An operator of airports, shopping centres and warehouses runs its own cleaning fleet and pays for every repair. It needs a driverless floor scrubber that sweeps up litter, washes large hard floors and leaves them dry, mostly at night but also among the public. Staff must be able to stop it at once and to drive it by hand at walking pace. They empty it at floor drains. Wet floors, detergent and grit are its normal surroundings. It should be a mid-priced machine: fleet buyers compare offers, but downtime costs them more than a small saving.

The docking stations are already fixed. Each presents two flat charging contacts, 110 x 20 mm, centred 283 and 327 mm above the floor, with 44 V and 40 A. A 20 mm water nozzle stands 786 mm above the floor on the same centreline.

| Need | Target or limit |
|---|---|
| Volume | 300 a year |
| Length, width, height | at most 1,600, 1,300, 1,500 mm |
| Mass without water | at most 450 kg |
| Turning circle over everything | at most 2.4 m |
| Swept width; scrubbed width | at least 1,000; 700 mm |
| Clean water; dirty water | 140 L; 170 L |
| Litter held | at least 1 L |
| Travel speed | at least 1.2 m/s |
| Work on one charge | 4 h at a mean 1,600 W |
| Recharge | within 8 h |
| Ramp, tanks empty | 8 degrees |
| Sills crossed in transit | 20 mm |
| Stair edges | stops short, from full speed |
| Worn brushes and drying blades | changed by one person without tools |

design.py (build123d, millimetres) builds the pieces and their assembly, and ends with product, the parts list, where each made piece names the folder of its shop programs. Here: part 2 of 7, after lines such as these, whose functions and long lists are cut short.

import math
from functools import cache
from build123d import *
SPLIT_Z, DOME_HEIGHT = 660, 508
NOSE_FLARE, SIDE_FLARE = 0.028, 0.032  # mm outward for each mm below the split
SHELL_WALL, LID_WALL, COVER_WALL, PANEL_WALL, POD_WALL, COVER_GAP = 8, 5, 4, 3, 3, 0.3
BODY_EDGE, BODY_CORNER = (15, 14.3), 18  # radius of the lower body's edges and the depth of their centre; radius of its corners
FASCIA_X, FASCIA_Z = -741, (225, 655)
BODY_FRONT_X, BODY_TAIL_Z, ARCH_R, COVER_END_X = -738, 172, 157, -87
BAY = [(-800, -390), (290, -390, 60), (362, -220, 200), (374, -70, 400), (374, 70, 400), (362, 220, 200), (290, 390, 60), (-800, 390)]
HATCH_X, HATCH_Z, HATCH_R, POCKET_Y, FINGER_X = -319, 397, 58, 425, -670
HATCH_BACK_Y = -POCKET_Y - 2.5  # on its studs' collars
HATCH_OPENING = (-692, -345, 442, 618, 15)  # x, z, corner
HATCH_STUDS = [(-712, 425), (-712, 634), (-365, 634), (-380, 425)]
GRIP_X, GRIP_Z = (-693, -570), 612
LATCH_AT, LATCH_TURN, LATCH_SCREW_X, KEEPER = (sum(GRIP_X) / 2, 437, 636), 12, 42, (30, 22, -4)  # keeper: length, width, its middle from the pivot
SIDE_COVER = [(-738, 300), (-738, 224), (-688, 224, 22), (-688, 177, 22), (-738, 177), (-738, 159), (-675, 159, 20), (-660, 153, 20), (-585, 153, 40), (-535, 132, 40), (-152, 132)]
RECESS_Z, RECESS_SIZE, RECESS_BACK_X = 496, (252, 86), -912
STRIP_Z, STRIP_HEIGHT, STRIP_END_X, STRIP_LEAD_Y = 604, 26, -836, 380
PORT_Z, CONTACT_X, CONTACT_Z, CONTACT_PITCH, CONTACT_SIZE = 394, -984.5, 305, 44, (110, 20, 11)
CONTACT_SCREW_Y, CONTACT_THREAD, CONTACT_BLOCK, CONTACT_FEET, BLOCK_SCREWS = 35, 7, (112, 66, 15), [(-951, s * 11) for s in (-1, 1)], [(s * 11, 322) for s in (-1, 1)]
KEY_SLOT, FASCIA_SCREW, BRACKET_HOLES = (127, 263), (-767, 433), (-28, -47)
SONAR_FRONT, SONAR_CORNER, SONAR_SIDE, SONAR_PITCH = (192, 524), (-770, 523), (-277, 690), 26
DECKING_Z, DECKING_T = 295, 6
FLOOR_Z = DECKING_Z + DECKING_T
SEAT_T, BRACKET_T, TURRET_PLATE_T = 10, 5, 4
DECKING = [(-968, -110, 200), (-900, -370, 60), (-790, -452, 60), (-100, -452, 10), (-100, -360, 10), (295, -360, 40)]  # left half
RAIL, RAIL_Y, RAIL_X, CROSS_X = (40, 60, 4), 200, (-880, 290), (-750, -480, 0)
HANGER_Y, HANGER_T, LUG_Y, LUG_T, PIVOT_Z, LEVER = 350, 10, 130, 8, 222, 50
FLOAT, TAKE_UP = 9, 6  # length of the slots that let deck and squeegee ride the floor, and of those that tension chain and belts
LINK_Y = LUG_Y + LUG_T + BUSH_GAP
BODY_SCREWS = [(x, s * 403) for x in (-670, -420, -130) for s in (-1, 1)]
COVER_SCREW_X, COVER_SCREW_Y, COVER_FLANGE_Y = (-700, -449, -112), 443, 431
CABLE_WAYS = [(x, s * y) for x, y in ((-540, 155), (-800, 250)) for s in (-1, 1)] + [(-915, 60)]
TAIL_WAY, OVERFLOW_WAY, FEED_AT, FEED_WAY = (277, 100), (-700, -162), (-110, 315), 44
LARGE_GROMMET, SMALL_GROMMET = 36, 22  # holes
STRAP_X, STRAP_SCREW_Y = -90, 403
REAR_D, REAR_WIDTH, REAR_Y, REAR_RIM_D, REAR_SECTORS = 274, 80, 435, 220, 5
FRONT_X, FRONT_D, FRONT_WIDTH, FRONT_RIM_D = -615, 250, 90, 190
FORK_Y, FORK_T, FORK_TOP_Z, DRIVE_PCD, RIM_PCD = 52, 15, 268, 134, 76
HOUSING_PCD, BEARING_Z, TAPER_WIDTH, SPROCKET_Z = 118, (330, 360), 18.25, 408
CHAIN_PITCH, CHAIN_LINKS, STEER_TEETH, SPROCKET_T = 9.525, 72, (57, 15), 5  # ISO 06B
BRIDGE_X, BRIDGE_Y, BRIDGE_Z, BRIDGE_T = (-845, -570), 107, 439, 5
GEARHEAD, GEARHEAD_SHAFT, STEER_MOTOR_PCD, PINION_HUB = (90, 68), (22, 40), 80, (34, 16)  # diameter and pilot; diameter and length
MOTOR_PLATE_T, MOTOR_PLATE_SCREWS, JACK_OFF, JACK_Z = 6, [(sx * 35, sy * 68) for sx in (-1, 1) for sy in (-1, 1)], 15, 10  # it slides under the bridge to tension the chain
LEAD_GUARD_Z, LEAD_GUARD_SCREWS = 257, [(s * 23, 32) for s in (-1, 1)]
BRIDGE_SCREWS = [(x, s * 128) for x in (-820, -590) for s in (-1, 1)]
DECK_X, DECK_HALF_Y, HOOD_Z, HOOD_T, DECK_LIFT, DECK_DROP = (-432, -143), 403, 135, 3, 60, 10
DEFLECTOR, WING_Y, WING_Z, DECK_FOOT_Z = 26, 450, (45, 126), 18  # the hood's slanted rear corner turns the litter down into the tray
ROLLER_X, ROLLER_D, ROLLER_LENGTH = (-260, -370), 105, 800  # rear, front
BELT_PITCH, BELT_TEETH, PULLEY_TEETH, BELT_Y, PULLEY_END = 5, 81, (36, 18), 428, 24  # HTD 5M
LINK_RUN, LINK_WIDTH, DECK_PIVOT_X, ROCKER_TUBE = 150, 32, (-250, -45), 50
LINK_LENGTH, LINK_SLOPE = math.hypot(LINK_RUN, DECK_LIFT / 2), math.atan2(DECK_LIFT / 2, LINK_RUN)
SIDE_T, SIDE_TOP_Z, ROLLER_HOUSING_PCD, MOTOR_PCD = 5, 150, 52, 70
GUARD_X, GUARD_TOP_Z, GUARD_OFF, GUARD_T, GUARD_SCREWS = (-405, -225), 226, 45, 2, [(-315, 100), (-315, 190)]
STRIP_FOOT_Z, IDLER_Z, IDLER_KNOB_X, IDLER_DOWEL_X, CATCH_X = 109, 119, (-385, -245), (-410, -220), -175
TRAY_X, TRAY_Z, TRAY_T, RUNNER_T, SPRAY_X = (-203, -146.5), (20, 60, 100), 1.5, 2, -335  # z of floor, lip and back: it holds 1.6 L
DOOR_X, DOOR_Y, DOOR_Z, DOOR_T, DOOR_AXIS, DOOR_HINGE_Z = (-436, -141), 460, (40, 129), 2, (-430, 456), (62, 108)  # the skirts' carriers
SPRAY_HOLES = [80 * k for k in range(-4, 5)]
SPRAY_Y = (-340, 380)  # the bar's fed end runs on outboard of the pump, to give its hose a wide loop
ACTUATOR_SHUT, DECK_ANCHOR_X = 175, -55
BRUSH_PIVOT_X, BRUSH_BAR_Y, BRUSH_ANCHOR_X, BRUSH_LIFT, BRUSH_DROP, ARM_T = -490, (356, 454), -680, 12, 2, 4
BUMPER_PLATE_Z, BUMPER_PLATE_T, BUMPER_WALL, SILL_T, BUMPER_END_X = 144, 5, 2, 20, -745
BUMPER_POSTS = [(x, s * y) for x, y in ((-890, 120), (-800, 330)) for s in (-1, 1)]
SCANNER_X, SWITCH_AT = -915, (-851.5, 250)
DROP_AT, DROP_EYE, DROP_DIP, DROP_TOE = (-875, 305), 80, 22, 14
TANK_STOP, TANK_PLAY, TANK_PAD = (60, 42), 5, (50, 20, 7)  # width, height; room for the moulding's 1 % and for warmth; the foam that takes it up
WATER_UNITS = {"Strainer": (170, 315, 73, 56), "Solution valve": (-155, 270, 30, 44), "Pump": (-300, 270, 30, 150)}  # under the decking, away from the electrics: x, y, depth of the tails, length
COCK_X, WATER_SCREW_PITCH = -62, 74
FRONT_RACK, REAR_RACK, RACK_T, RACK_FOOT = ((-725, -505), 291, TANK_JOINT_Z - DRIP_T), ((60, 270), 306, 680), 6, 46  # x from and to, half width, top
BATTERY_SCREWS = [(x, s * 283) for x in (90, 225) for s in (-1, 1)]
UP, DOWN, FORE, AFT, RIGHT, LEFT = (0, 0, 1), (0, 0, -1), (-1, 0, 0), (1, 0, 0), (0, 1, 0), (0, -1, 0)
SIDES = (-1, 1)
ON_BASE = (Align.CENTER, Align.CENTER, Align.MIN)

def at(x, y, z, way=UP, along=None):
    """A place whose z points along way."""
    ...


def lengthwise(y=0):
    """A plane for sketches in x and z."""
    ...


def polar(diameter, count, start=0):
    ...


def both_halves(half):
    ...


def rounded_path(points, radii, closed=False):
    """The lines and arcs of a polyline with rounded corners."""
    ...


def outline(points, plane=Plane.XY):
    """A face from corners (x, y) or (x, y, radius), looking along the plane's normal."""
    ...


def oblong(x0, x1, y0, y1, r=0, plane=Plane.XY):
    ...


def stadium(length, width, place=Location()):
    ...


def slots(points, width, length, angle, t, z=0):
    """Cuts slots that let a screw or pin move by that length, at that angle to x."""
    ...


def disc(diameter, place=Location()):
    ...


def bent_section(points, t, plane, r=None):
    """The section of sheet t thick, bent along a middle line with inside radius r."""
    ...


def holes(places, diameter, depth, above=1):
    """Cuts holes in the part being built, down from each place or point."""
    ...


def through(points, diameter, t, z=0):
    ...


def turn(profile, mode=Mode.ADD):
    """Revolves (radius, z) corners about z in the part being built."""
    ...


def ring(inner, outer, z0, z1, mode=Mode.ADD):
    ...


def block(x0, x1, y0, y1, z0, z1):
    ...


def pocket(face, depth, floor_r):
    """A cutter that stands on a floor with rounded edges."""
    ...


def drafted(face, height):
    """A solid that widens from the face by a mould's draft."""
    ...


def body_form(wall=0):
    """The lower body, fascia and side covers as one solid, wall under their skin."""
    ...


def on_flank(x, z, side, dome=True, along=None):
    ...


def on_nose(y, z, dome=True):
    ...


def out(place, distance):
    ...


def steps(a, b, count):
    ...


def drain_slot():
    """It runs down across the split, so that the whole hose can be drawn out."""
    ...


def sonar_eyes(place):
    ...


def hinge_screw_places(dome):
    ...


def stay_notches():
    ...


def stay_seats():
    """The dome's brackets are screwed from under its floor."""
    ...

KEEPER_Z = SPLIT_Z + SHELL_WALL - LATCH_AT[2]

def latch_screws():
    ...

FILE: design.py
@cache
def make_latch_case():
    back = POCKET_Y - LATCH_AT[1]
    with BuildPart() as case:
        extrude(oblong(-LATCH_SCREW_X - 7, LATCH_SCREW_X + 7, -8, 8, 4, lengthwise(back + 3)), 3)
        add([block(s * 11 - 1.8, s * 11 + 1.8, back + 3, 4.5, -6, 6) for s in SIDES])
        holes([at(s * 12.8, 0, 0, (s, 0, 0)) for s in SIDES], 4.1, 4)
        holes([at(s * LATCH_SCREW_X, back + 3, 0, RIGHT) for s in SIDES], 4.5, 4)
    return case.part


@cache
def make_latch_paddle():
    """Pushed up, it draws its hook off the keeper; the hook's ramp lets the dome fall shut."""
    catch = KEEPER_Z + 1.7
    with BuildPart() as paddle:
        extrude(outline([(-4, -4, 3), (8, -4), (8, 3), (4.5, 6), (4.5, catch), (9, catch), (9, catch + 1), (3, catch + 11), (0.5, catch + 11), (0.5, 10), (-4, 4)], Plane.YZ.offset(-8)), 16)
        extrude(outline([(6, -4), (19, -4, 2), (19, 1, 2), (6, 3)], Plane.YZ.offset(-35)), 70)
        add(at(-12.8, 0, 0, AFT) * Solid.make_cylinder(2, 25.6))
        add(at(-9, 0, 0, AFT) * Solid.make_cylinder(3.5, 18))
    return paddle.part


# ======== Lower body and its covers
def arch_point(angle, r=ARCH_R):
    return Vector(r * math.cos(angle), REAR_D / 2 + r * math.sin(angle))


def body_profile(wall):
    """The lower body from the side: its floor, wheel arch and low tail."""
    a, b = arch_point(math.acos(COVER_END_X / ARCH_R)), arch_point(math.radians(32))
    front = [Vector(p) for p in ((COVER_END_X, FLOOR_Z), (BODY_FRONT_X, FLOOR_Z), (BODY_FRONT_X, SPLIT_Z), (450, SPLIT_Z), (450, BODY_TAIL_Z), (162, BODY_TAIL_Z))]
    rim = rounded_path([a, *front, b], (0, 4, 0, 0, 0, 0, 30, 0))
    wire = Wire([*rim.edges(), Edge.make_three_point_arc(b, arch_point(math.pi / 2), a)])
    return lengthwise(520).location * Face(wire.offset_2d(-BODY_CORNER).offset_2d(BODY_CORNER - wall))


def hatch_pocket(wall):
    """The floor of the hatch's pocket, with a finger notch under it."""
    notch = [(FINGER_X + x, HATCH_Z - drop, r) for x, drop, r in ((-34, 0, 18), (-16, 20, 20), (16, 20, 20), (34, 0, 18))]
    face = outline([(-850, HATCH_Z), *notch, (HATCH_X, HATCH_Z, HATCH_R), (HATCH_X, 780), (-850, 780)])
    face = Face(face.outer_wire().offset_2d(wall)) if wall else face
    return lengthwise(wall - POCKET_Y).location * (face if face.normal_at().Z > 0 else -face)


def round_over(point, a, b, wall):
    """The section of a rounded edge between faces with the normals a and b, wall under it; both its ends run out of the piece."""
    radius, depth = BODY_EDGE[0] - wall, BODY_EDGE[1]
    centre = point - (a + b) * (depth / (1 + a.dot(b)))
    arc = [centre + (a * (1 - u) + b * u).normalized() * radius for u in (0.2, 0.36, 0.5, 0.64, 0.8)]
    return [arc[0] + (arc[0] - arc[1]).normalized() * 4 + a * 1.5, *arc, arc[4] + (arc[4] - arc[3]).normalized() * 4 + b * 1.5]


def eased(form_at, wall):
    """The form with each loop of square edges rounded over, across the creases of the bands; the inside follows the outside's edges."""
    form, beside = form_at(wall), {}
    for face in form_at(0).faces():
        for edge in face.edges():
            beside.setdefault(edge, []).append(face)
    normals = lambda edge, point: [face.normal_at(point) for face in beside[edge]]
    square = {edge: edge @ 0.5 for edge in beside if len(beside[edge]) == 2 and Vector.get_angle(*normals(edge, edge @ 0.5)) > 55}
    for loop in Wire.combine(list(square), 0.01):
        sections, marks = [], [0]
        for run in loop.order_edges():
            middle = run @ 0.5
            edge = min(square, key=lambda edge: (square[edge] - middle).length)
            count = round(edge.length / 10 + (edge % 0).get_angle(edge % 1) / 30)
            for s in ((k + 0.5) / count for k in range(count)):
                a, b = normals(edge, run @ s)
                sections.append(round_over(run @ s, *((a, b) if a.cross(b).dot(run % s) > 0 else (b, a)), wall))
        for a, b in zip(sections, sections[1:] + sections[:1]):
            marks.append(marks[-1] + ((b[0] - a[0]).length + (b[-1] - a[-1]).length) / 2)
        ends = [round(k) for k in steps(0, len(sections), len(sections) // 16)]
        rails = [Wire([Edge.make_spline(list(rail * 2)[a:b + 1], parameters=marks[a:b + 1]) for a, b in zip(ends, ends[1:])]) for rail in zip(*sections)]
        form = max(form.split(Shell.make_loft(rails), Keep.ALL), key=lambda part: part.volume)
    return form


@cache
def lower_blank(wall):
    with BuildPart() as blank:
        extrude(body_profile(wall), 1040, dir=LEFT)
        add(body_form(wall), mode=Mode.INTERSECT)
    return blank.solid()


@cache
def lower_pocketed(wall):
    right = Plane((0, POCKET_Y - wall, 0), AFT, RIGHT)
    grip = oblong(GRIP_X[0] - wall, GRIP_X[1] + wall, -740, -GRIP_Z + wall, 20 + wall, right)  # under the dome's edge
    return eased(lower_blank, wall).cut(pocket(hatch_pocket(wall), 90, 6 + wall), pocket(grip, 90, 8 + wall)).solid()


@cache
def lower_form(wall=0):
    return eased(lower_pocketed, wall)


def hatch_opening(grow=0, y=-400):
    x0, x1, z0, z1, r = HATCH_OPENING
    return oblong(x0 - grow, x1 + grow, z0 - grow, z1 + grow, r + grow, lengthwise(y))


@cache
def make_hatch_seal():
    with BuildPart() as seal:
        extrude(hatch_opening(6, -POCKET_Y), 3.5)
        extrude(hatch_opening(0, -POCKET_Y), -SHELL_WALL)
        extrude(hatch_opening(-2), 40, mode=Mode.SUBTRACT)
    return seal.part


@cache
def lower_holes():
    return {
        3.3: latch_screws() + [at(STRAP_X, s * STRAP_SCREW_Y, SPLIT_Z) for s in SIDES],
        6.6: [at(x, y, FLOOR_Z, DOWN) for x, y in BODY_SCREWS],
        8: [at(x, -POCKET_Y, z, LEFT) for x, z in HATCH_STUDS] + hinge_screw_places(False),
        20: [at(x, y, SPLIT_Z) for x, y in BODY_SCREWS] + [at(*p.position) for p in stay_seats()],  # for washer and driver, and for the screw heads under the dome
    }


@cache
def make_lower_body():
    with BuildPart() as body:
        add(lower_form())
        add(lower_form(SHELL_WALL), mode=Mode.SUBTRACT)
        extrude(outline(BAY, Plane.XY.offset(150)), 520, mode=Mode.SUBTRACT)
        extrude(stay_notches(), -SHELL_WALL - 1, mode=Mode.SUBTRACT)
        extrude(hatch_opening(), 40, mode=Mode.SUBTRACT)
        extrude(drain_slot(), 200, mode=Mode.SUBTRACT)
        for diameter, places in lower_holes().items():
            holes(places, diameter, SHELL_WALL + 1.5)
    return body.part


@cache
def hatch_form(wall=0):
    x0, x1, z0, z1 = BODY_FRONT_X + 1 + wall, HATCH_X - 3 - wall, HATCH_Z + 3 + wall, SPLIT_Z - 4 - wall
    with BuildPart() as form:
        extrude(outline([(x0, z0, 6 - wall), (x1, z0, HATCH_R - 3 - wall), (x1, z1, 6 - wall), (x0, z1, 6 - wall)], lengthwise(HATCH_BACK_Y - wall)), 70)
        add(body_form(wall), mode=Mode.INTERSECT)
    return form.part


@cache
def make_hatch():
    with BuildPart() as hatch:
        add(hatch_form())
        add(hatch_form(COVER_WALL), mode=Mode.SUBTRACT)
        holes([at(x, HATCH_BACK_Y, z, RIGHT) for x, z in HATCH_STUDS], 8, COVER_WALL + 1)
    return hatch.part


def side_cover_outline():
    x = COVER_END_X - 3
    a, b = arch_point(math.acos(x / ARCH_R)), arch_point(math.pi + math.asin((REAR_D / 2 - SIDE_COVER[-1][1]) / ARCH_R))
    points = [a, Vector(x, SIDE_COVER[0][1])] + [Vector(p[0], p[1]) for p in SIDE_COVER[:-1]] + [b]
    rim = rounded_path(points, [0, 0] + [p[2] if len(p) > 2 else 0 for p in SIDE_COVER[:-1]] + [0])
    plane = Plane((0, COVER_FLANGE_Y + DECKING_Z * SIDE_FLARE, -1.5), AFT, (0, -1, -SIDE_FLARE))  # trimmed square to the flank
    return plane.location * Face(Wire([*rim.edges(), Edge.make_three_point_arc(b, arch_point(math.radians(150)), a)]))


@cache
def cover_form(wall=0):
    """The flank below the decking, rounded over at the top."""
    form = body_form(wall).intersect(block(-790, -40, 400, 520, 115, DECKING_Z - COVER_GAP - wall))[0]
    return form.fillet(6 - wall, form.faces().sort_by(Axis.Z)[-1].edges().filter_by(GeomType.LINE, reverse=True))


@cache
def make_side_cover(side):
    if side < 0:
        return mirror(make_side_cover(1), Plane.XZ)
    with BuildPart() as cover:
        extrude(side_cover_outline(), 80, dir=(0, 1, SIDE_FLARE))
        add(cover_form(), mode=Mode.INTERSECT)
        add(cover_form(COVER_WALL), mode=Mode.SUBTRACT)
        holes([(x, COVER_SCREW_Y, DECKING_Z) for x in COVER_SCREW_X], 6.6, COVER_WALL + 1)
    return cover.part


def fascia_openings():
    """What is routed through the fascia from the front: recess, finger notch, docking port, the switch's slot and the contacts' window."""
    front = lambda y, z: at(-1010, y, z, AFT, RIGHT)
    return [
        recess_mouth(-1010, POD_WALL + 0.6),
        front(0, FASCIA_Z[1]) * oblong(-46, 46, -16, 16, 10),
        disc(36, front(0, PORT_Z)),
        front(*KEY_SLOT) * switch_outline(),
        front(0, CONTACT_Z) * contact_outline(1),
    ]


def fascia_sonars():
    return [on_nose(s * SONAR_FRONT[0], SONAR_FRONT[1], False) for s in SIDES] + [on_flank(*SONAR_CORNER, s, False, UP) for s in SIDES]


def switch_outline(grow=0):
    return oblong(-11 - grow, 11 + grow, -17 - grow, 17 + grow, 6 + grow)


@cache
def make_power_switch():
    with BuildPart() as case:
        extrude(switch_outline(2), 1.5)
        extrude(switch_outline(-0.5), -22)
        extrude([outline([(s * 16, -COVER_WALL - 0.4), (s * 17.6, -COVER_WALL - 0.4), (s * 16, -12)], Plane.YZ.offset(-4)) for s in SIDES], 8, dir=AFT)  # barbs
        extrude(Pos(0, 0, -7) * switch_outline(-2.8), 9, mode=Mode.SUBTRACT)
        holes([at(s * 11, 0, -2, (s, 0, 0)) for s in SIDES], 2.1, 4, 0)
    return case.part


@cache
def make_power_rocker():
    with BuildPart() as rocker:
        extrude(switch_outline(-3.6), 5)
        add(block(-8, 8, -3, 3, -2, 2))
        add(at(-10, 0, 0, AFT) * Solid.make_cylinder(1, 20))
    return rocker.part


def contact_place():
    return at(CONTACT_X, 0, CONTACT_Z, FORE)


def contact_outline(grow=0):
    length, width, _ = CONTACT_BLOCK
    return oblong(-length / 2 - grow, length / 2 + grow, -width / 2 - grow, width / 2 + grow, 5 + grow)


def contact_screws():
    return [(sx * CONTACT_SCREW_Y, sy * CONTACT_PITCH / 2) for sx in SIDES for sy in SIDES]


def fascia_holes():
    return {
        5.5: [on_flank(*FASCIA_SCREW, s, False) for s in SIDES],
        6.6: [on_nose(STRIP_LEAD_Y, STRIP_Z, False)],
        18: [eye for place in fascia_sonars() for eye in sonar_eyes(place)],
    }


@cache
def make_fascia():
    with BuildPart() as fascia:
        add(block(-1050, FASCIA_X, -520, 520, *FASCIA_Z))
        add(body_form(), mode=Mode.INTERSECT)
        add(body_form(COVER_WALL), mode=Mode.SUBTRACT)
        for opening in fascia_openings():
            extrude(opening, 70, dir=AFT, mode=Mode.SUBTRACT)
        for diameter, places in fascia_holes().items():
            holes(places, diameter, COVER_WALL + 3, 3)
    return fascia.part


@cache
def make_fascia_seal():
    with BuildPart() as seal:
        add(block(-1050, FASCIA_X - 2, -520, 520, SPLIT_Z - 13, SPLIT_Z + 7))
        add(body_form(COVER_WALL + 0.1), mode=Mode.INTERSECT)
        add(body_form(COVER_WALL + 20), mode=Mode.SUBTRACT)
    return seal.part


def recess_mouth(x, grow):
    return stadium(RECESS_SIZE[0] + 2 * grow, RECESS_SIZE[1] + 2 * grow, at(x, 0, RECESS_Z, FORE, RIGHT))


def recess_form(wall=0):
    """The hollow of the recess, or the outside of its wall."""
    hollow = drafted(recess_mouth(RECESS_BACK_X + wall, wall - 1.2), 90)
    return hollow.fillet(12 + wall, hollow.faces().sort_by(Axis.X)[-1].edges())


def reader_place():
    return Pos(RECESS_BACK_X - 32, 0, RECESS_Z + RECESS_SIZE[1] / 2)


@cache
def recess_blank():
    with BuildPart() as cup:
        extrude(recess_mouth(-940, 17), 60)
        add(body_form(-0.1), mode=Mode.SUBTRACT)
        add(recess_form(POD_WALL))
        add(body_form(-2), mode=Mode.INTERSECT)
        add(recess_form(), mode=Mode.SUBTRACT)
    return cup.part


@cache
def make_recess():
    with BuildPart() as cup:
        add(recess_blank())
        holes([reader_place()], 16, 4, 6)
    return cup.part


@cache
def make_light_strip():
    with BuildPart() as strip:
        extrude(oblong(-1020, STRIP_END_X, STRIP_Z - STRIP_HEIGHT / 2, STRIP_Z + STRIP_HEIGHT / 2, 10, lengthwise(480)), 960)
        add(body_form(-2.6), mode=Mode.INTERSECT)
        add(body_form(-0.1), mode=Mode.SUBTRACT)
    return strip.part


@cache
def make_contact():
    length, width, height = CONTACT_SIZE
    with BuildPart() as contact:
        extrude(oblong(-length / 2, length / 2, -width / 2, width / 2, 3), height)
        chamfer(contact.faces().sort_by(Axis.Z)[-1].edges(), 1)
        holes([at(s * CONTACT_SCREW_Y, 0, 0, DOWN) for s in SIDES], 5, CONTACT_THREAD)
    return contact.part


@cache
def make_contact_block():
    t = CONTACT_BLOCK[2]
    with BuildPart() as insulator:
        extrude(contact_outline(), t)
        through(contact_screws(), 9, t)
        through([(y, CONTACT_Z - z) for y, z in BLOCK_SCREWS], 3.4, t)
    return insulator.part


# The sleeve carries the current and the screw's pressure through the block, metal on metal
CONTACT_SLEEVE = [(2.75, -CONTACT_BLOCK[2]), (4.15, -CONTACT_BLOCK[2]), (4.45, 0.3 - CONTACT_BLOCK[2]), (4.45, 0), (7, 0), (7, 2), (2.75, 2)]
LUG_PALM = 1.6


@cache
def make_cable_lug():
    with BuildPart() as lug:
        extrude(oblong(-5.5, 14, -5.5, 5.5, 5), LUG_PALM)
        add(at(11, 0, 3.2, AFT) * Solid.make_cylinder(3.4, 10))
        through([(0, 0)], 5.3, LUG_PALM)
    return lug.part


@cache
def make_contact_bracket():
    x = CONTACT_X + CONTACT_BLOCK[2] + BRACKET_T / 2
    with BuildPart() as bracket:  # the dock pushes on this, not on the fascia
        extrude(bent_section([(x, BLOCK_SCREWS[0][1] + 11), (x, FLOOR_Z + BRACKET_T / 2), (CONTACT_FEET[0][0] + 10, FLOOR_Z + BRACKET_T / 2)], BRACKET_T, lengthwise(20)), 40)
        through(CONTACT_FEET, 6.6, BRACKET_T, FLOOR_Z)
        holes([at(x, y, z, AFT) for y, z in BLOCK_SCREWS], 4.5, BRACKET_T, BRACKET_T)
    return bracket.part


def fascia_bracket_seat(side):
    """Where the bracket's foot stands, how far its leg leans in, and how far up the leg the screw sits."""
    place = out(on_flank(*FASCIA_SCREW, side, False), -COVER_WALL - COVER_GAP - BRACKET_T / 2)
    normal = Plane(place).z_dir
    lean, level = math.asin(normal.Z), Vector(normal.X, normal.Y).normalized()
    rise = place.position.Z - FLOOR_Z - BRACKET_T / 2
    foot = place.position + level * (rise * math.tan(lean))
    return at(foot.X, foot.Y, FLOOR_Z, UP, level), lean, rise / math.cos(lean)


@cache
def make_fascia_bracket():
    _, lean, reach = fascia_bracket_seat(1)
    leg = lambda s: (-s * math.sin(lean), BRACKET_T / 2 + s * math.cos(lean))
    with BuildPart() as bracket:
        extrude(bent_section([(-58, BRACKET_T / 2), leg(0), leg(reach + 14)], BRACKET_T, lengthwise(13)), 26)
        through([(x, 0) for x in BRACKET_HOLES], 6.6, BRACKET_T)
        holes([at(leg(reach)[0], 0, leg(reach)[1], (math.cos(lean), 0, math.sin(lean)))], 5, BRACKET_T, BRACKET_T)
    return bracket.part


# ======== Frame, welded
def rack_feet(rack):
    (x0, x1), half, _ = rack
    return [(x, s * (half + 22)) for x in (x0 + 40, x1 - 40) for s in SIDES]


def bracket_feet():
    return [fascia_bracket_seat(s)[0] * Pos(x, 0, BRACKET_T) for s in SIDES for x in BRACKET_HOLES]


def underslung_screws(x, y, pitch):
    return [(x, y + s * pitch / 2) for s in SIDES]


def drop_place(side):
    return Pos(DROP_AT[0], side * DROP_AT[1], DECKING_Z) * Rot(0, 0, -side * DROP_TOE)


def sensor_screws():
    drops = [(drop_place(s) * Pos(*p)).position for s in SIDES for p in underslung_screws(0, 0, 24)]
    return underslung_screws(SCANNER_X, 0, 40) + [(p.X, p.Y) for p in drops] + [p for s in SIDES for p in underslung_screws(SWITCH_AT[0], s * SWITCH_AT[1], 24)]


def housing_screws():
    return [(FRONT_X + x, y) for x, y in polar(HOUSING_PCD, 6)]


def water_screws():
    return [p for x, y, *_ in WATER_UNITS.values() for p in underslung_screws(x, y, WATER_SCREW_PITCH)]


@cache
def make_decking():
    tapped = BODY_SCREWS + BRIDGE_SCREWS + BATTERY_SCREWS + CONTACT_FEET + rack_feet(FRONT_RACK) + rack_feet(REAR_RACK) + [(x, s * COVER_SCREW_Y) for x in COVER_SCREW_X for s in SIDES]
    with BuildPart() as plate:
        extrude(outline(both_halves(DECKING)), DECKING_T)
        through(tapped + [(p.position.X, p.position.Y) for p in bracket_feet()], 6, DECKING_T)
        through(BUMPER_POSTS + housing_screws(), 9, DECKING_T)
        through(sensor_screws(), 5.5, DECKING_T)
        through(water_screws(), 5, DECKING_T)
        through([(FRONT_X, 0)], 80.5, DECKING_T)
        for points, diameter in ((CABLE_WAYS, LARGE_GROMMET), ([TAIL_WAY, OVERFLOW_WAY], SMALL_GROMMET), ([FEED_AT], FEED_WAY)):
            through(points, diameter, DECKING_T)
    return plate.part


RAIL_LENGTH, CROSS_LENGTH, OUTRIGGER_LENGTH = RAIL_X[1] - RAIL_X[0], 2 * RAIL_Y - RAIL[0], HANGER_Y - RAIL_Y - RAIL[0] / 2


@cache
def make_box_section(length):
    width, height, wall = RAIL
    with BuildPart() as tube:
        with BuildSketch():
            RectangleRounded(width, height, 2 * wall)
            RectangleRounded(width - 2 * wall, height - 2 * wall, wall, mode=Mode.SUBTRACT)
        extrude(amount=length)
    return tube.part

AXLE_TUBE, SPIGOT, ROCKER_BAR, SPRAY_BAR = (40, 3, 2 * HANGER_Y), (38, 2, 24), (25, 4, 2 * LINK_Y), (12, 1.5, SPRAY_Y[1] - SPRAY_Y[0])  # diameter, wall, length


@cache
def make_tube(diameter, wall, length):
    with BuildPart() as tube:
        ring(diameter - 2 * wall, diameter, 0, length)
    return tube.part


@cache
def make_steering_seat():
    with BuildPart() as seat:
        ring(80.5, 160, 0, SEAT_T)
        through(polar(HOUSING_PCD, 6), 8, SEAT_T)
    return seat.part


@cache
def make_axle_hanger():
    top = DECKING_Z - REAR_D / 2
    with BuildPart() as hanger:
        extrude(outline([(-32, -34, 30), (32, -34, 30), (70, top), (-70, top)]), HANGER_T)
        through([(0, 0)], 33.3, HANGER_T)
    return hanger.part


STUB_SHOULDER, STUB_THREAD, BAR_THREAD = 93, (10, 21), (8, 22)  # threads: size and depth
STUB_AXLE = [(0, 0), (15.5, 0), (16.5, 1), (16.5, STUB_SHOULDER), (12.5, STUB_SHOULDER), (12.5, STUB_SHOULDER + 56.5), (11.5, STUB_SHOULDER + 57.5), (0, STUB_SHOULDER + 57.5)]


def tapped_end(z, way, d, depth):
    """A blind thread on the axis, with its pilot running on to the drill's point."""
    core = d - {6: 1, 8: 1.25, 10: 1.5}[d]
    pilot = depth + 0.5 * d
    turn([(r, z - way * s) for r, s in ((0, 0), (d / 2, 0), (d / 2, depth), (core / 2, depth), (core / 2, pilot), (0, pilot + 0.3 * core))], Mode.SUBTRACT)


@cache
def make_stub_axle():
    with BuildPart() as stub:
        turn(STUB_AXLE)
        tapped_end(STUB_AXLE[-1][1], 1, *STUB_THREAD)
    return stub.part


def hanging_plate(drop, half, bore, heel=0):
    """A lug welded under the decking, with its hole that far down."""
    with BuildPart() as lug:
        extrude(outline([(-half, -half + 2, half - 3), (half, -half + 2, half - 3), (half + heel, drop), (-half, drop)]), LUG_T)
        through([(0, 0)], bore, LUG_T)
    return lug.part


@cache
def make_lug():
    return hanging_plate(DECKING_Z - PIVOT_Z, 20, 8)


@cache
def make_anchor():
    return hanging_plate(DECKING_Z - PIVOT_Z - LEVER, 15, 8.3, 15)


@cache
def make_brush_hanger():
    return hanging_plate(DECKING_Z - PIVOT_Z, 24, 20.3)


@cache
def make_tank_stop():
    half, height = TANK_STOP[0] / 2, TANK_STOP[1]
    with BuildPart() as stop:
        extrude(outline([(-half, 0), (half, 0), (half, height, 12), (-half, height, 12)]), LUG_T)
    return stop.part


@cache
def make_tank_pad():
    width, height, t = TANK_PAD
    with BuildPart() as pad:
        extrude(oblong(-width / 2, width / 2, TANK_STOP[1] - height - 1, TANK_STOP[1] - 1, 8), -t)
    return pad.part


def bar_profile(diameter, length):
    r = diameter / 2
    return [(0, 0), (r - 0.5, 0), (r, 0.5), (r, length - 0.5), (r - 0.5, length), (0, length)]


PIVOT_BAR, BUMPER_POST = bar_profile(20, BRUSH_BAR_Y[1] - BRUSH_BAR_Y[0]), bar_profile(30, DECKING_Z - BUMPER_PLATE_Z - 5 - 40)


def tapped_bar(profile):
    with BuildPart() as bar:
        turn(profile)
        tapped_end(0, -1, *BAR_THREAD)
        tapped_end(profile[-1][1], 1, *BAR_THREAD)
    return bar.part


@cache
def make_pivot_bar():
    return tapped_bar(PIVOT_BAR)


# ======== Rear wheels
WHEEL_SEAT, TAPER_SEAT = 51.985 / 2, 71.97 / 2  # M7 for bearings 6205, N7 for 30207
WHEEL_BORE = [(26.5, 37), (WHEEL_SEAT, 36.5), (WHEEL_SEAT, 11), (23, 11), (23, -17), (WHEEL_SEAT, -17), (WHEEL_SEAT, -31.5), (26.5, -32)]
WHEEL_DISH = [(42, 37), (49, 30), (50, 17, 3), (100, 21, 3), (101, 40)]
WHEEL_BACK = [(103, -40), (100, 10, 5), (42, 10, 5), (40, -32)]


def wheel_sectors():
    """The raised sectors of the dish, with drafted flanks."""
    half = math.radians(90 / REAR_SECTORS)
    wedge = lambda z, inset: outline([(inset / math.sin(half), 0), (125 * math.cos(half), -125 * math.sin(half) + inset), (125 * math.cos(half), 125 * math.sin(half) - inset)], Plane.XY.offset(z)).outer_wire()
    dish = Solid.revolve(outline([(44, 16), (104, 16), (104, 35.5), (44, 22)], Plane.XZ), 360, Axis.Z)
    sector = dish.intersect(Solid.make_loft([wedge(15, 0), wedge(36, 1)], True))[0]
    return [Rot(0, 0, 360 * k / REAR_SECTORS) * sector for k in range(REAR_SECTORS)]


@cache
def make_wheel_core():
    with BuildPart() as core:
        turn(WHEEL_BORE[::-1] + WHEEL_DISH + [(REAR_RIM_D / 2, REAR_WIDTH / 2), (REAR_RIM_D / 2, -REAR_WIDTH / 2)] + WHEEL_BACK)
        add(wheel_sectors())
    return core.part


@cache
def make_tyre(diameter, rim, width):
    with BuildPart() as tyre:
        bore = rim / 2 + 0.05  # room for the adhesive
        turn([(bore, -width / 2), (diameter / 2, -width / 2, 9), (diameter / 2, width / 2, 9), (bore, width / 2)])
    return tyre.part


BEARING_SPACER = [(12.6, 0), (16, 0), (16, 28), (12.6, 28)]


@cache
def make_turned(profile):
    with BuildPart() as piece:
        turn(profile)
    return piece.part


@cache
def make_hub_cap():
    with BuildPart() as cap:
        turn([(22, -8), (25.4, -8), (26.4, -6), (26.4, 0), (35, 0), (35, 6, 4), (0, 6), (0, 3), (22, 3)])
    return cap.part


def loop_centres(teeth, pitch, count):
    """The distance at which a belt or chain of count pitches lies taut on its two wheels."""
    r1, r2 = (n * pitch / math.tau for n in teeth)
    c = count * pitch / 4
    for _ in range(20):
        a = math.asin((r1 - r2) / c)
        c = (count * pitch - r1 * (math.pi + 2 * a) - r2 * (math.pi - 2 * a)) / (2 * math.cos(a))
    return c


class Loop:
    """The pitch line of a belt or chain, round a large wheel at the origin and a small one along x."""

    def __init__(self, teeth, pitch, count):
        self.teeth, self.pitch, self.count, self.centres = teeth, pitch, count, loop_centres(teeth, pitch, count)
        self.radii = [n * pitch / math.tau for n in teeth]
        self.slant = math.asin((self.radii[0] - self.radii[1]) / self.centres)
        self.run = self.centres * math.cos(self.slant)
        self.phases = [math.degrees(a) for a in (math.pi / 2 - self.slant, math.pi / 2 - self.slant + self.run % pitch / self.radii[1])]

    def point(self, s, h=0):
        (r1, r2), a = self.radii, self.slant
        wrap = r2 * (math.pi - 2 * a)
        small = min(max(s - self.run, 0), wrap)
        large = max(s - 2 * self.run - wrap, 0)
        share = min(s / self.run, 1) - min(max(s - self.run - wrap, 0) / self.run, 1)
        angle, r = math.pi / 2 - a - small / r2 - large / r1, r1 + (r2 - r1) * share + h
        return Vector(self.centres * share + r * math.cos(angle), r * math.sin(angle))

    def face(self, h):
        marks = [0, self.run, self.run + self.radii[1] * (math.pi - 2 * self.slant)]
        marks += [marks[2] + self.run, self.count * self.pitch]
        a, b, c, d = (self.point(s, h) for s in marks[:4])
        arcs = [Edge.make_three_point_arc(p, self.point((s + t) / 2, h), q) for p, q, s, t in ((b, c, *marks[1:3]), (d, a, *marks[3:]))]
        return Face(Wire([Edge.make_line(a, b), arcs[0], Edge.make_line(c, d), arcs[1]]))

    def pins(self, h=0):
        return [self.point(k * self.pitch, h) for k in range(self.count)]


CHAIN, BELT = Loop(STEER_TEETH, CHAIN_PITCH, CHAIN_LINKS), Loop(PULLEY_TEETH, BELT_PITCH, BELT_TEETH)
STEER_MOTOR_X, MOTOR_Z = FRONT_X - CHAIN.centres, ROLLER_D / 2 + BELT.centres
COLLAR_Z, HUB_Z = BEARING_Z[0] - TAPER_WIDTH, BEARING_Z[1] + TAPER_WIDTH
STEERING_SHAFT = [
    (10, FORK_TOP_Z), (14.9, FORK_TOP_Z), (14.9, FORK_TOP_Z + FORK_T), (22.5, FORK_TOP_Z + FORK_T), (22.5, COLLAR_Z - 1), (21.5, COLLAR_Z), (17.506, COLLAR_Z), (17.506, 376), (16.5, 377), (15.98, 377), (15.98, 413),
    (13.7, 413), (13.7, 417), (15, 417), (15, 428), (13.8, 429.2), (12.48, 429.2), (12.48, 467.5), (12, 468), (10, 468), (8, 466), (8, FORK_TOP_Z + 2),
]
STEERING_KEY, KEY_Z, KEY_FLOOR, KEYWAY_TO = (10, 8, 32), 395, 11, 19.3  # DIN 6885 A
HOUSING_FLANGE_Z, NUT_Z = FLOOR_Z + 10, 418
STEERING_HOUSING = [
    (36.5, 291), (39.5, 291), (40, 291.5), (40, FLOOR_Z), (70, FLOOR_Z), (70, HOUSING_FLANGE_Z - 1), (69, HOUSING_FLANGE_Z), (47.5, HOUSING_FLANGE_Z), (47.5, 379), (46.5, 380), (36.5, 380),
    (TAPER_SEAT, 379.5), (TAPER_SEAT, BEARING_Z[1]), (31, BEARING_Z[1]), (31, BEARING_Z[0]), (TAPER_SEAT, BEARING_Z[0]), (TAPER_SEAT, 291.5),
]
SPROCKET_HUB = [(16.5, HUB_Z), (26, HUB_Z), (28, HUB_Z + 2), (28, SPROCKET_Z), (25, SPROCKET_Z), (25, NUT_Z - 0.5), (24.5, NUT_Z), (16, NUT_Z), (16, HUB_Z + 0.5)]
FRONT_RIM = [(25.05, -42), (FRONT_RIM_D / 2 - 1, -42), (FRONT_RIM_D / 2, -41), (FRONT_RIM_D / 2, 41), (FRONT_RIM_D / 2 - 1, 42), (85, 42), (85, -30), (25.05, -30)]


@cache
def make_steering_shaft():
    width, _, length = STEERING_KEY
    with BuildPart() as shaft:
        turn(STEERING_SHAFT)
        extrude(stadium(length, width, at(KEY_FLOOR, 0, KEY_Z, AFT, UP)), 6, mode=Mode.SUBTRACT)
    return shaft.part


@cache
def make_key(width, height, length):
    with BuildPart() as key:
        extrude(stadium(length, width), height)
    return key.part


@cache
def make_fork_crown():
    with BuildPart() as crown:
        extrude(outline([(-60, -48, 30), (60, -48, 30), (60, FORK_Y + FORK_T), (-60, FORK_Y + FORK_T)]), FORK_T)
        through([(0, 0)], 30.2, FORK_T)
        through(LEAD_GUARD_SCREWS, 5, FORK_T)
    return crown.part


@cache
def make_fork_leg():
    top = FORK_TOP_Z - FRONT_D / 2
    with BuildPart() as leg:
        extrude(outline([(-60, top), (-83, 10, 80), (-83, -83, 82), (83, -83, 82), (83, 10, 80), (60, top)]), FORK_T)
        through([(0, 0)], 110.5, FORK_T)
        through(polar(DRIVE_PCD, 6, 30), 8, FORK_T)
        extrude(oblong(-16, 16, top - 20, top + 9, 8), FORK_T, mode=Mode.SUBTRACT)  # the leads pass here
    return leg.part


@cache
def make_steering_housing():
    with BuildPart() as housing:
        turn(STEERING_HOUSING)
        through(polar(HOUSING_PCD, 6), 9, HOUSING_FLANGE_Z - FLOOR_Z, FLOOR_Z)
    return housing.part


@cache
def make_sprocket_hub():
    with BuildPart() as hub:
        turn(SPROCKET_HUB)
        add(block(0, KEYWAY_TO, -STEERING_KEY[0] / 2, STEERING_KEY[0] / 2, HUB_Z - 1, NUT_Z + 1), mode=Mode.SUBTRACT)
    return hub.part


def sprocket_face(index):
    r, teeth = CHAIN.radii[index], STEER_TEETH[index]
    gap = outline([(r - 3.4, -2.6, 3), (r + 6, -5), (r + 6, 5), (r - 3.4, 2.6, 3)])
    return disc(2 * r + 7).cut(*[Rot(0, 0, 360 * k / teeth) * gap for k in range(teeth)])


@cache
def make_steering_sprocket():
    with BuildPart() as sprocket:
        extrude(sprocket_face(0).faces()[0], SPROCKET_T, dir=UP)
        through([(0, 0)], 50.3, SPROCKET_T)
        through(polar(112, 6), 30, SPROCKET_T)
    return sprocket.part


def key_block(shaft, z0, z1, play=0):
    """The DIN 6885 key that stands out of a small shaft toward y, or with play the keyway in its hub."""
    width, proud = (4, 1.5) if shaft <= 12 else (5, 2) if shaft <= 17 else (6, 2.5)
    return block(-(width + play) / 2, (width + play) / 2, 0, shaft / 2 + proud + 10 * play, z0, z1)


@cache
def make_motor_sprocket():
    bore, (hub, length) = GEARHEAD_SHAFT[0], PINION_HUB
    with BuildPart() as sprocket:
        extrude(sprocket_face(1).faces()[0], SPROCKET_T, dir=UP)
        ring(bore, hub, -length, 0)
        through([(0, 0)], bore, SPROCKET_T)
        add(key_block(bore, -length - 1, SPROCKET_T + 1, 0.03), mode=Mode.SUBTRACT)
        holes([at(hub / 2, 0, -length / 2, AFT)], 5, (hub - bore) / 2 + 1)
    return sprocket.part


@cache
def make_chain():
    with BuildPart() as chain:
        for z in (-1.7, 5.4):
            extrude(Pos(0, 0, z) * CHAIN.face(4.1).cut(CHAIN.face(-4.1)).faces()[0], 1.3, dir=UP)
        with Locations(*[p + Vector(0, 0, 2.5) for p in CHAIN.pins()]):
            Cylinder(6.35 / 2, 5.8)
    return chain.part


@cache
def make_steering_bridge():
    foot, top = FLOOR_Z + BRIDGE_T / 2, BRIDGE_Z - BRIDGE_T / 2
    line = [(-142, foot), (-BRIDGE_Y, foot), (-BRIDGE_Y, top), (BRIDGE_Y, top), (BRIDGE_Y, foot), (142, foot)]
    with BuildPart() as bridge:
        extrude(bent_section(line, BRIDGE_T, Plane.YZ.offset(BRIDGE_X[0])), BRIDGE_X[1] - BRIDGE_X[0])
        through(BRIDGE_SCREWS, 6.6, BRIDGE_T, FLOOR_Z)
        for points, diameter in (([(FRONT_X, 0)], 30), (underslung_screws(FRONT_X, 0, 76), 5)):
            through(points, diameter, BRIDGE_T, BRIDGE_Z - BRIDGE_T)
        for points, width in (([(STEER_MOTOR_X, 0)], GEARHEAD[0] + 1), (motor_plate_screws(), 6.6)):
            slots(points, width, TAKE_UP, 0, BRIDGE_T, BRIDGE_Z - BRIDGE_T)
    return bridge.part


def motor_plate_screws():
    return [(STEER_MOTOR_X + x, y) for x, y in MOTOR_PLATE_SCREWS]


@cache
def make_motor_plate():
    with BuildPart() as plate:
        extrude(oblong(-50, 50, -80, 80, 8), MOTOR_PLATE_T)
        through([(0, 0)], GEARHEAD[1] + 0.3, MOTOR_PLATE_T)
        through(polar(STEER_MOTOR_PCD, 4, 45), 6.6, MOTOR_PLATE_T)
        through(MOTOR_PLATE_SCREWS, 6, MOTOR_PLATE_T)
    return plate.part


@cache
def make_jack_lug():
    with BuildPart() as lug:
        extrude(outline([(-18, -JACK_Z), (18, -JACK_Z), (18, JACK_Z, 8), (-18, JACK_Z, 8)]), LUG_T)
        through([(0, 0)], 6, LUG_T)
    return lug.part


LEAD_BUSH = ((7, 10), (7, 2.4, 4), (10.4, -1), (12.5, -1), (12.5, 0), (10.05, 0), (8.05, 2), (8.05, 10))  # its mouth lines a chamfer of the shaft's bore


@cache
def make_lead_guard():
    """A channel under the crown that keeps the leads off the tyre, and grips them with a ridge."""
    end, floor = FORK_Y + FORK_T + 3, LEAD_GUARD_Z + 2
    with BuildPart() as guard:
        extrude(outline([(-15, -18, 14), (15, -18, 14), (15, end), (-15, end)], Plane.XY.offset(LEAD_GUARD_Z)), FORK_TOP_Z - LEAD_GUARD_Z)
        extrude(stadium(60, 14, Pos(0, LEAD_GUARD_SCREWS[0][1], FORK_TOP_Z - 4)), 4)
        extrude(outline([(-13, -15, 12), (13, -15, 12), (13, end + 1), (-13, end + 1)], Plane.XY.offset(floor)), 12, mode=Mode.SUBTRACT)
        extrude(outline([(42, floor - 1), (62, floor - 1), (52, floor + 5.2, 5)], Plane.YZ.offset(-14)), 28)
        through(LEAD_GUARD_SCREWS, 5.5, 4, FORK_TOP_Z - 4)
    return guard.part


@cache
def make_front_rim():
    with BuildPart() as rim:
        turn(FRONT_RIM)
        through(polar(RIM_PCD, 6), 9, 12, -42)
    return rim.part


@cache
def make_motor(diameter, length, pilot, shaft, pcd, thread=5):
    """A motor or gearmotor that stands on z = 0, with a pilot and four threads in its face."""
    r = diameter / 2
    with BuildPart() as motor:
        turn([(shaft / 2 + 0.1, -3), (pilot / 2, -3), (pilot / 2, 0), (r, 0), (r, 0.36 * length), (r - 1.5, 0.36 * length), (r - 1.5, length - 16), (r, length - 16), (r, length, 4), (0, length), (0, length - 20), (shaft / 2 + 0.1, length - 20)])
        holes([at(x, y, 0, DOWN) for x, y in polar(pcd, 4, 45)], thread, 12, 0)
    return motor.part


@cache
def make_motor_shaft(diameter, out_by, length, key=0):
    """A motor's shaft as sold: with a key of that length, or else with a cross hole."""
    with BuildPart() as shaft:
        turn([(0, -out_by), (diameter / 2 - 0.5, -out_by), (diameter / 2, 0.5 - out_by), (diameter / 2, length - 20.2), (0, length - 20.2)])
        if key:
            add(key_block(diameter, 1 - out_by, 1 - out_by + key))
        else:
            holes([at(diameter / 2, 0, HUB_PIN[1] - ARM_T, AFT)], HUB_PIN[0], diameter + 1)
    return shaft.part


@cache
def make_reducer_case():
    flange = FORK_Y + FORK_T
    with BuildPart() as case:
        turn([(30.1, -18), (54, -18), (55, -17), (55, flange), (77, flange), (77, flange + 12), (10.1, flange + 12), (10.1, 10.5), (30.1, 10.5)])
        through(polar(DRIVE_PCD, 6, 30), 9, 12, flange)
    return case.part


@cache
def make_reducer_output():
    with BuildPart() as flange:
        turn([(0, -36), (24.5, -36), (25, -35.5), (25, -30), (50, -30), (50, -18.2), (30, -18.2), (30, 10.3), (0, 10.3)])
        through(polar(RIM_PCD, 6), 8, 11.8, -30)
    return flange.part


MOTOR_END = FORK_Y + FORK_T + 12
SUN = ((0, 10.8), (10, 10.8), (10, MOTOR_END + 2), (0, MOTOR_END + 2))
STATOR = ((10.1, MOTOR_END), (56, MOTOR_END), (56, MOTOR_END + 56, 3), (7.1, MOTOR_END + 56), (7.1, MOTOR_END + 50), (34.5, MOTOR_END + 50), (34.5, MOTOR_END + 1.8), (10.1, MOTOR_END + 1.8))
ROTOR = ((0, MOTOR_END + 2), (34, MOTOR_END + 2), (34, MOTOR_END + 49.8), (7, MOTOR_END + 49.8), (7, MOTOR_END + 82), (0, MOTOR_END + 82))
BRAKE_R, BRAKE_Z = 48, (MOTOR_END + 56, MOTOR_END + 74)
WHEEL_ENCODER = ((7.1, MOTOR_END + 74), (30, MOTOR_END + 74), (30, MOTOR_END + 86, 3), (0, MOTOR_END + 86), (0, MOTOR_END + 83), (7.1, MOTOR_END + 83))
SHAFT_SEAL = ((22.5, 0), (36, 0), (36, 8), (33.5, 8), (33.5, 2), (24.5, 2), (24.5, 6), (22.5, 6))
ENCODER_SCREW_Z = 24


@cache
def make_encoder_ring():
    with BuildPart() as collar:
        ring(25, 34, 1, 28)
        holes([at(17, 0, ENCODER_SCREW_Z, AFT)], 4, 6)
    return collar.part


@cache
def make_brake():
    with BuildPart() as brake:
        turn([(7.1, BRAKE_Z[0]), (BRAKE_R, BRAKE_Z[0]), (BRAKE_R, BRAKE_Z[1], 3), (7.1, BRAKE_Z[1])])
        holes([at(0, s * BRAKE_R, sum(BRAKE_Z) / 2, (0, s, 0)) for s in SIDES], 6.1, 6)
    return brake.part


@cache
def make_brake_lever():
    """The stirrup that lifts the brake off, so that the dead machine can be pushed; it turns about z."""
    with BuildPart() as lever:
        extrude(bent_section([(4, BRAKE_R + 4), (-BRAKE_R - 6, BRAKE_R + 4), (-BRAKE_R - 6, -BRAKE_R - 4), (4, -BRAKE_R - 4)], 3, lengthwise(4), 45), 8)
        add([at(0, 0, s * (BRAKE_R - 5), (0, 0, s)) * Solid.make_cylinder(3, 9) for s in SIDES])
        add(at(-BRAKE_R - 6, 0, 0, FORE) * Solid.make_cylinder(3.5, 36))
    return lever.part


@cache
def make_steering_encoder():
    with BuildPart() as encoder:
        extrude(stadium(92, 18, Rot(0, 0, 90)), 3)
        Cylinder(29, 19, align=ON_BASE)
        through([(0, 0)], 34.2, 19)
        through(underslung_screws(0, 0, 76), 5.5, 3)
    return encoder.part


@cache
def make_slotted_nut():
    with BuildPart() as nut:  # KMK 6
        ring(30, 45, 0, 9)
        with PolarLocations(22.5, 4):
            Box(4, 5, 20, mode=Mode.SUBTRACT)
    return nut.part


# ======== Lift linkages
@cache
def make_link():
    with BuildPart() as link:
        extrude(stadium(LINK_LENGTH + LINK_WIDTH, LINK_WIDTH, Pos(LINK_LENGTH / 2, 0)), LUG_T)
        through([(0, 0), (LINK_LENGTH, 0)], 12, LUG_T)
    return link.part


ROCKER_AT = (-ROCKER_TUBE * math.cos(LINK_SLOPE), -ROCKER_TUBE * math.sin(LINK_SLOPE))


@cache
def make_rocker_lever():
    reach, lean = math.hypot(ROCKER_AT[0], LEVER - ROCKER_AT[1]), math.atan2(LEVER - ROCKER_AT[1], -ROCKER_AT[0])
    with BuildPart() as lever:
        extrude(outline([(-21, -24, 20), (reach + 12, -11, 11), (reach + 12, 18, 11), (-21, 24, 20)]), LUG_T)
        through([(0, 0)], ROCKER_BAR[0] + 0.3, LUG_T)
        slots([(reach - FLOAT / 2 * math.cos(lean), FLOAT / 2 * math.sin(lean))], 8.3, FLOAT, -math.degrees(lean), LUG_T)
    return lever.part


def actuator_eye(z, way, reach):
    """A forked eye about a pin along y, its neck reaching that way along z."""
    add(block(-11, 11, -10, 10, z + min(0, way * reach), z + max(0, way * reach)))
    add(at(0, -10, z, RIGHT) * Solid.make_cylinder(11, 20))
    add(block(-12, 12, -4.3, 4.3, z - reach + 3, z + reach - 3), mode=Mode.SUBTRACT)
    holes([at(0, 10, z, RIGHT)], 8.2, 21)


@cache
def make_actuator():
    with BuildPart() as case:
        extrude(stadium(78, 38, Pos(0, 20, 24) * Rot(0, 0, 90)), 30)
        ring(20.2, 30, 54, ACTUATOR_SHUT - 39)
        add(Pos(0, 40, 54) * Solid.make_cylinder(17.5, 72))
        actuator_eye(0, 1, 25)
    return case.part


@cache
def make_actuator_rod():
    with BuildPart() as rod:
        add(Pos(0, 0, 54) * Solid.make_cylinder(10, ACTUATOR_SHUT - 54 - 35))
        actuator_eye(ACTUATOR_SHUT, -1, 36)
    return rod.part


DECK_PIN_Z, ROLLER_Z = PIVOT_Z - DECK_LIFT / 2, ROLLER_D / 2


def door_hinges():
    """The fixed leaves, on the front of the hood's wings."""
    return [at(DOOR_AXIS[0], s * DOOR_AXIS[1], z, (0, 0, -s), (0, -s, 0)) for s in SIDES for z in DOOR_HINGE_Z]


DOOR_LEAF_SCREWS = [at(18, 4, s * 8, RIGHT) for s in SIDES]


@cache
def make_hood():
    front, rear, z = DECK_X[0] + HOOD_T / 2, DECK_X[1] - HOOD_T / 2, HOOD_Z - HOOD_T / 2
    line = [(front, WING_Z[0]), (front, z), (rear - DEFLECTOR, z), (rear, z - DEFLECTOR), (rear, TRAY_Z[0])]
    with BuildPart() as hood:
        extrude(bent_section(line, HOOD_T, lengthwise(DECK_HALF_Y)), 2 * DECK_HALF_Y)
        add(block(DECK_X[0], DECK_X[0] + HOOD_T, -WING_Y, WING_Y, *WING_Z))
        through([(SPRAY_X, y) for y in SPRAY_HOLES], 4.5, HOOD_T, HOOD_Z - HOOD_T)
        holes([leaf * screw for leaf in door_hinges() for screw in DOOR_LEAF_SCREWS], 4, HOOD_T + 3)
    return hood.part


@cache
def make_tray_runner():
    x, z = TRAY_X[0] - 0.5 - RUNNER_T / 2, TRAY_Z[0] - RUNNER_T / 2
    with BuildPart() as runner:
        extrude(bent_section([(x, z + 15), (x, z), (DECK_X[1], z)], RUNNER_T, lengthwise(DECK_HALF_Y)), 2 * DECK_HALF_Y)
        slots([(sum(TRAY_X) / 2, y) for y in steps(-320, 320, 4)], 12, 120, 90, RUNNER_T, DECK_FOOT_Z)
    return runner.part


@cache
def make_weld_nut():
    with BuildPart() as nut:  # DIN 929 M6
        extrude(hexagon(11), 5)
        ring(6, 7.9, -0.8, 0)
        through([(0, 0)], 6, 5)
    return nut.part


def deck_motor_screws():
    return [(x + u, MOTOR_Z + v) for x in ROLLER_X for u, v in polar(MOTOR_PCD, 4, 45)]


def roller_seats():
    """Cuts the pilot holes and threads for two bearing housings."""
    through([(x, ROLLER_Z) for x in ROLLER_X], 40.3, SIDE_T)
    through([(x + u, ROLLER_Z + v) for x in ROLLER_X for u, v in polar(ROLLER_HOUSING_PCD, 3, 90)], 5, SIDE_T)


@cache
def make_side_plate():
    front, rear, ear, top = DECK_X[0] + HOOD_T, DECK_X[1], ROLLER_X[0] + 50, GUARD_TOP_Z + 4
    with BuildPart() as plate:
        extrude(outline([(front, DECK_FOOT_Z, 6), (rear, DECK_FOOT_Z, 6), (rear, SIDE_TOP_Z, 6), (ear, SIDE_TOP_Z, 10), (ear, top, 14), (front, top, 14)]), SIDE_T)
        roller_seats()
        for points, width in (([(x, MOTOR_Z) for x in ROLLER_X], 40.3), (deck_motor_screws(), 5.5)):
            slots(points, width, TAKE_UP, 90, SIDE_T)
        through(GUARD_SCREWS + [(CATCH_X, IDLER_Z)], 5, SIDE_T)
    return plate.part


@cache
def make_side_strip():
    with BuildPart() as strip:
        extrude(oblong(DECK_X[0] + HOOD_T, DECK_X[1], STRIP_FOOT_Z, SIDE_TOP_Z, 4), SIDE_T)
        for places, diameter in ((IDLER_KNOB_X, 8.1), (IDLER_DOWEL_X, 6), ([CATCH_X], 5)):
            through([(x, IDLER_Z) for x in places], diameter, SIDE_T)
    return strip.part


@cache
def make_idler_plate():
    with BuildPart() as plate:
        extrude(oblong(ROLLER_X[1] - 54, ROLLER_X[0] + 54, DECK_FOOT_Z, DOOR_Z[1], 6), SIDE_T)
        roller_seats()
        for places, diameter in ((IDLER_KNOB_X, 6.6), (IDLER_DOWEL_X, 6.2)):
            through([(x, IDLER_Z) for x in places], diameter, SIDE_T)
    return plate.part


@cache
def make_deck_lug():
    with BuildPart() as lug:
        extrude(outline([(-20, HOOD_Z - DECK_PIN_Z), (20, HOOD_Z - DECK_PIN_Z), (18, 17, 16), (-18, 17, 16)]), LUG_T)
        through([(0, 0)], 8, LUG_T)
    return lug.part


ROLLER_BEARING_Z, SEAL_Z = (3, 14), (-SIDE_T, 2)  # a sealed stainless 6202 behind a lip seal 17 x 35 x 7
ROLLER_HOUSING = [(18, -SIDE_T), (19.5, -SIDE_T), (20, 0.5 - SIDE_T), (20, 0), (31, 0), (31, 5), (21, 5), (21, 17.5), (20.5, 18), (14, 18), (14, ROLLER_BEARING_Z[1]), (17.5, ROLLER_BEARING_Z[1]), (17.5, 0.5 - SIDE_T)]
ROLLER_SEAL = ((8.5, SEAL_Z[0]), (17.5, SEAL_Z[0]), (17.5, SEAL_Z[1]), (15.5, SEAL_Z[1]), (15.5, SEAL_Z[0] + 2), (10.5, SEAL_Z[0] + 2), (10.5, SEAL_Z[1] - 1), (8.5, SEAL_Z[1] - 1))
END_CAP = ((0, 18), (0, 16.5), (12.5, 16.5), (12.5, 14.2), (14.1, 14.2), (14.1, 18))
STUB_HEX, STUB_IN, STUB_NECK, STUB_LEAD = 19, 30, SIDE_T + 0.5, 3
DRIVE_STUB, IDLER_STUB = (STUB_IN + SIDE_T + 3, 44), (STUB_IN + 2 * SIDE_T + 3, 15)  # from the housing's flange to the hexagon's tip, and to the journal's end
PULLEY_KEY, PULLEY_KEY_Z, PULLEY_KEY_FLOOR = (5, 5, 20), 30, 4.5  # DIN 6885 A
PULLEY_HUBS, PULLEY_SCREW_Z = (15.5, 12), 20.5


@cache
def make_roller_housing():
    with BuildPart() as housing:
        turn(ROLLER_HOUSING)
        through(polar(ROLLER_HOUSING_PCD, 3), 5.5, 5)
    return housing.part


def hexagon(across, z=0):
    return outline(polar(across / math.cos(math.pi / 6), 6, 30), Plane.XY.offset(z))


def journal(length):
    """The seal's land, the bearing's seat (m5) and the pulley's."""
    tight, free, (start, end) = 15.011 / 2, 14.98 / 2, ROLLER_BEARING_Z
    seat = [(tight, end - 0.5), (free, end), (free, length - 0.7)] if length > end + 2 else [(tight, length - 0.7)]
    return [(0, -STUB_NECK), (8.5, -STUB_NECK), (8.5, start - 0.8), (8.2, start), (tight, start), *seat, (6.8, length), (0, length)]


def stub_tip(reach):
    """The cone that leads the hexagon into the roller."""
    return [(STUB_HEX / 2 - 1.5, -reach), (STUB_HEX / 2 - 1.5 + STUB_LEAD, STUB_LEAD - reach)]


@cache
def make_roller_stub(reach, length):
    with BuildPart() as stub:
        extrude(hexagon(STUB_HEX, -reach), reach - STUB_NECK)
        turn([*stub_tip(reach), (STUB_HEX, -reach)], Mode.SUBTRACT)
        turn(journal(length))
        if length > PULLEY_KEY_Z:
            extrude(stadium(PULLEY_KEY[2], PULLEY_KEY[0], at(0, PULLEY_KEY_FLOOR, PULLEY_KEY_Z, RIGHT, UP)), 5, mode=Mode.SUBTRACT)
    return stub.part


@cache
def make_roller():
    half, r = ROLLER_LENGTH / 2, ROLLER_D / 2 - 0.3
    with BuildPart() as roller:
        with BuildSketch(Plane.XY.offset(-half)):
            Circle(28)
            with PolarLocations((r + 25) / 2, 14):  # rows of bristles
                SlotOverall(r - 25, 7)
        extrude(amount=ROLLER_LENGTH)
        for s in SIDES:
            extrude(hexagon(STUB_HEX + 0.3, s * half), -s * (STUB_IN + 1), mode=Mode.SUBTRACT)
            turn([(0, s * half), (14, s * half), (8, s * (half - 6)), (0, s * (half - 6))], Mode.SUBTRACT)
        Cylinder(23, ROLLER_LENGTH - 2 * STUB_IN - 10, mode=Mode.SUBTRACT)
    return roller.part
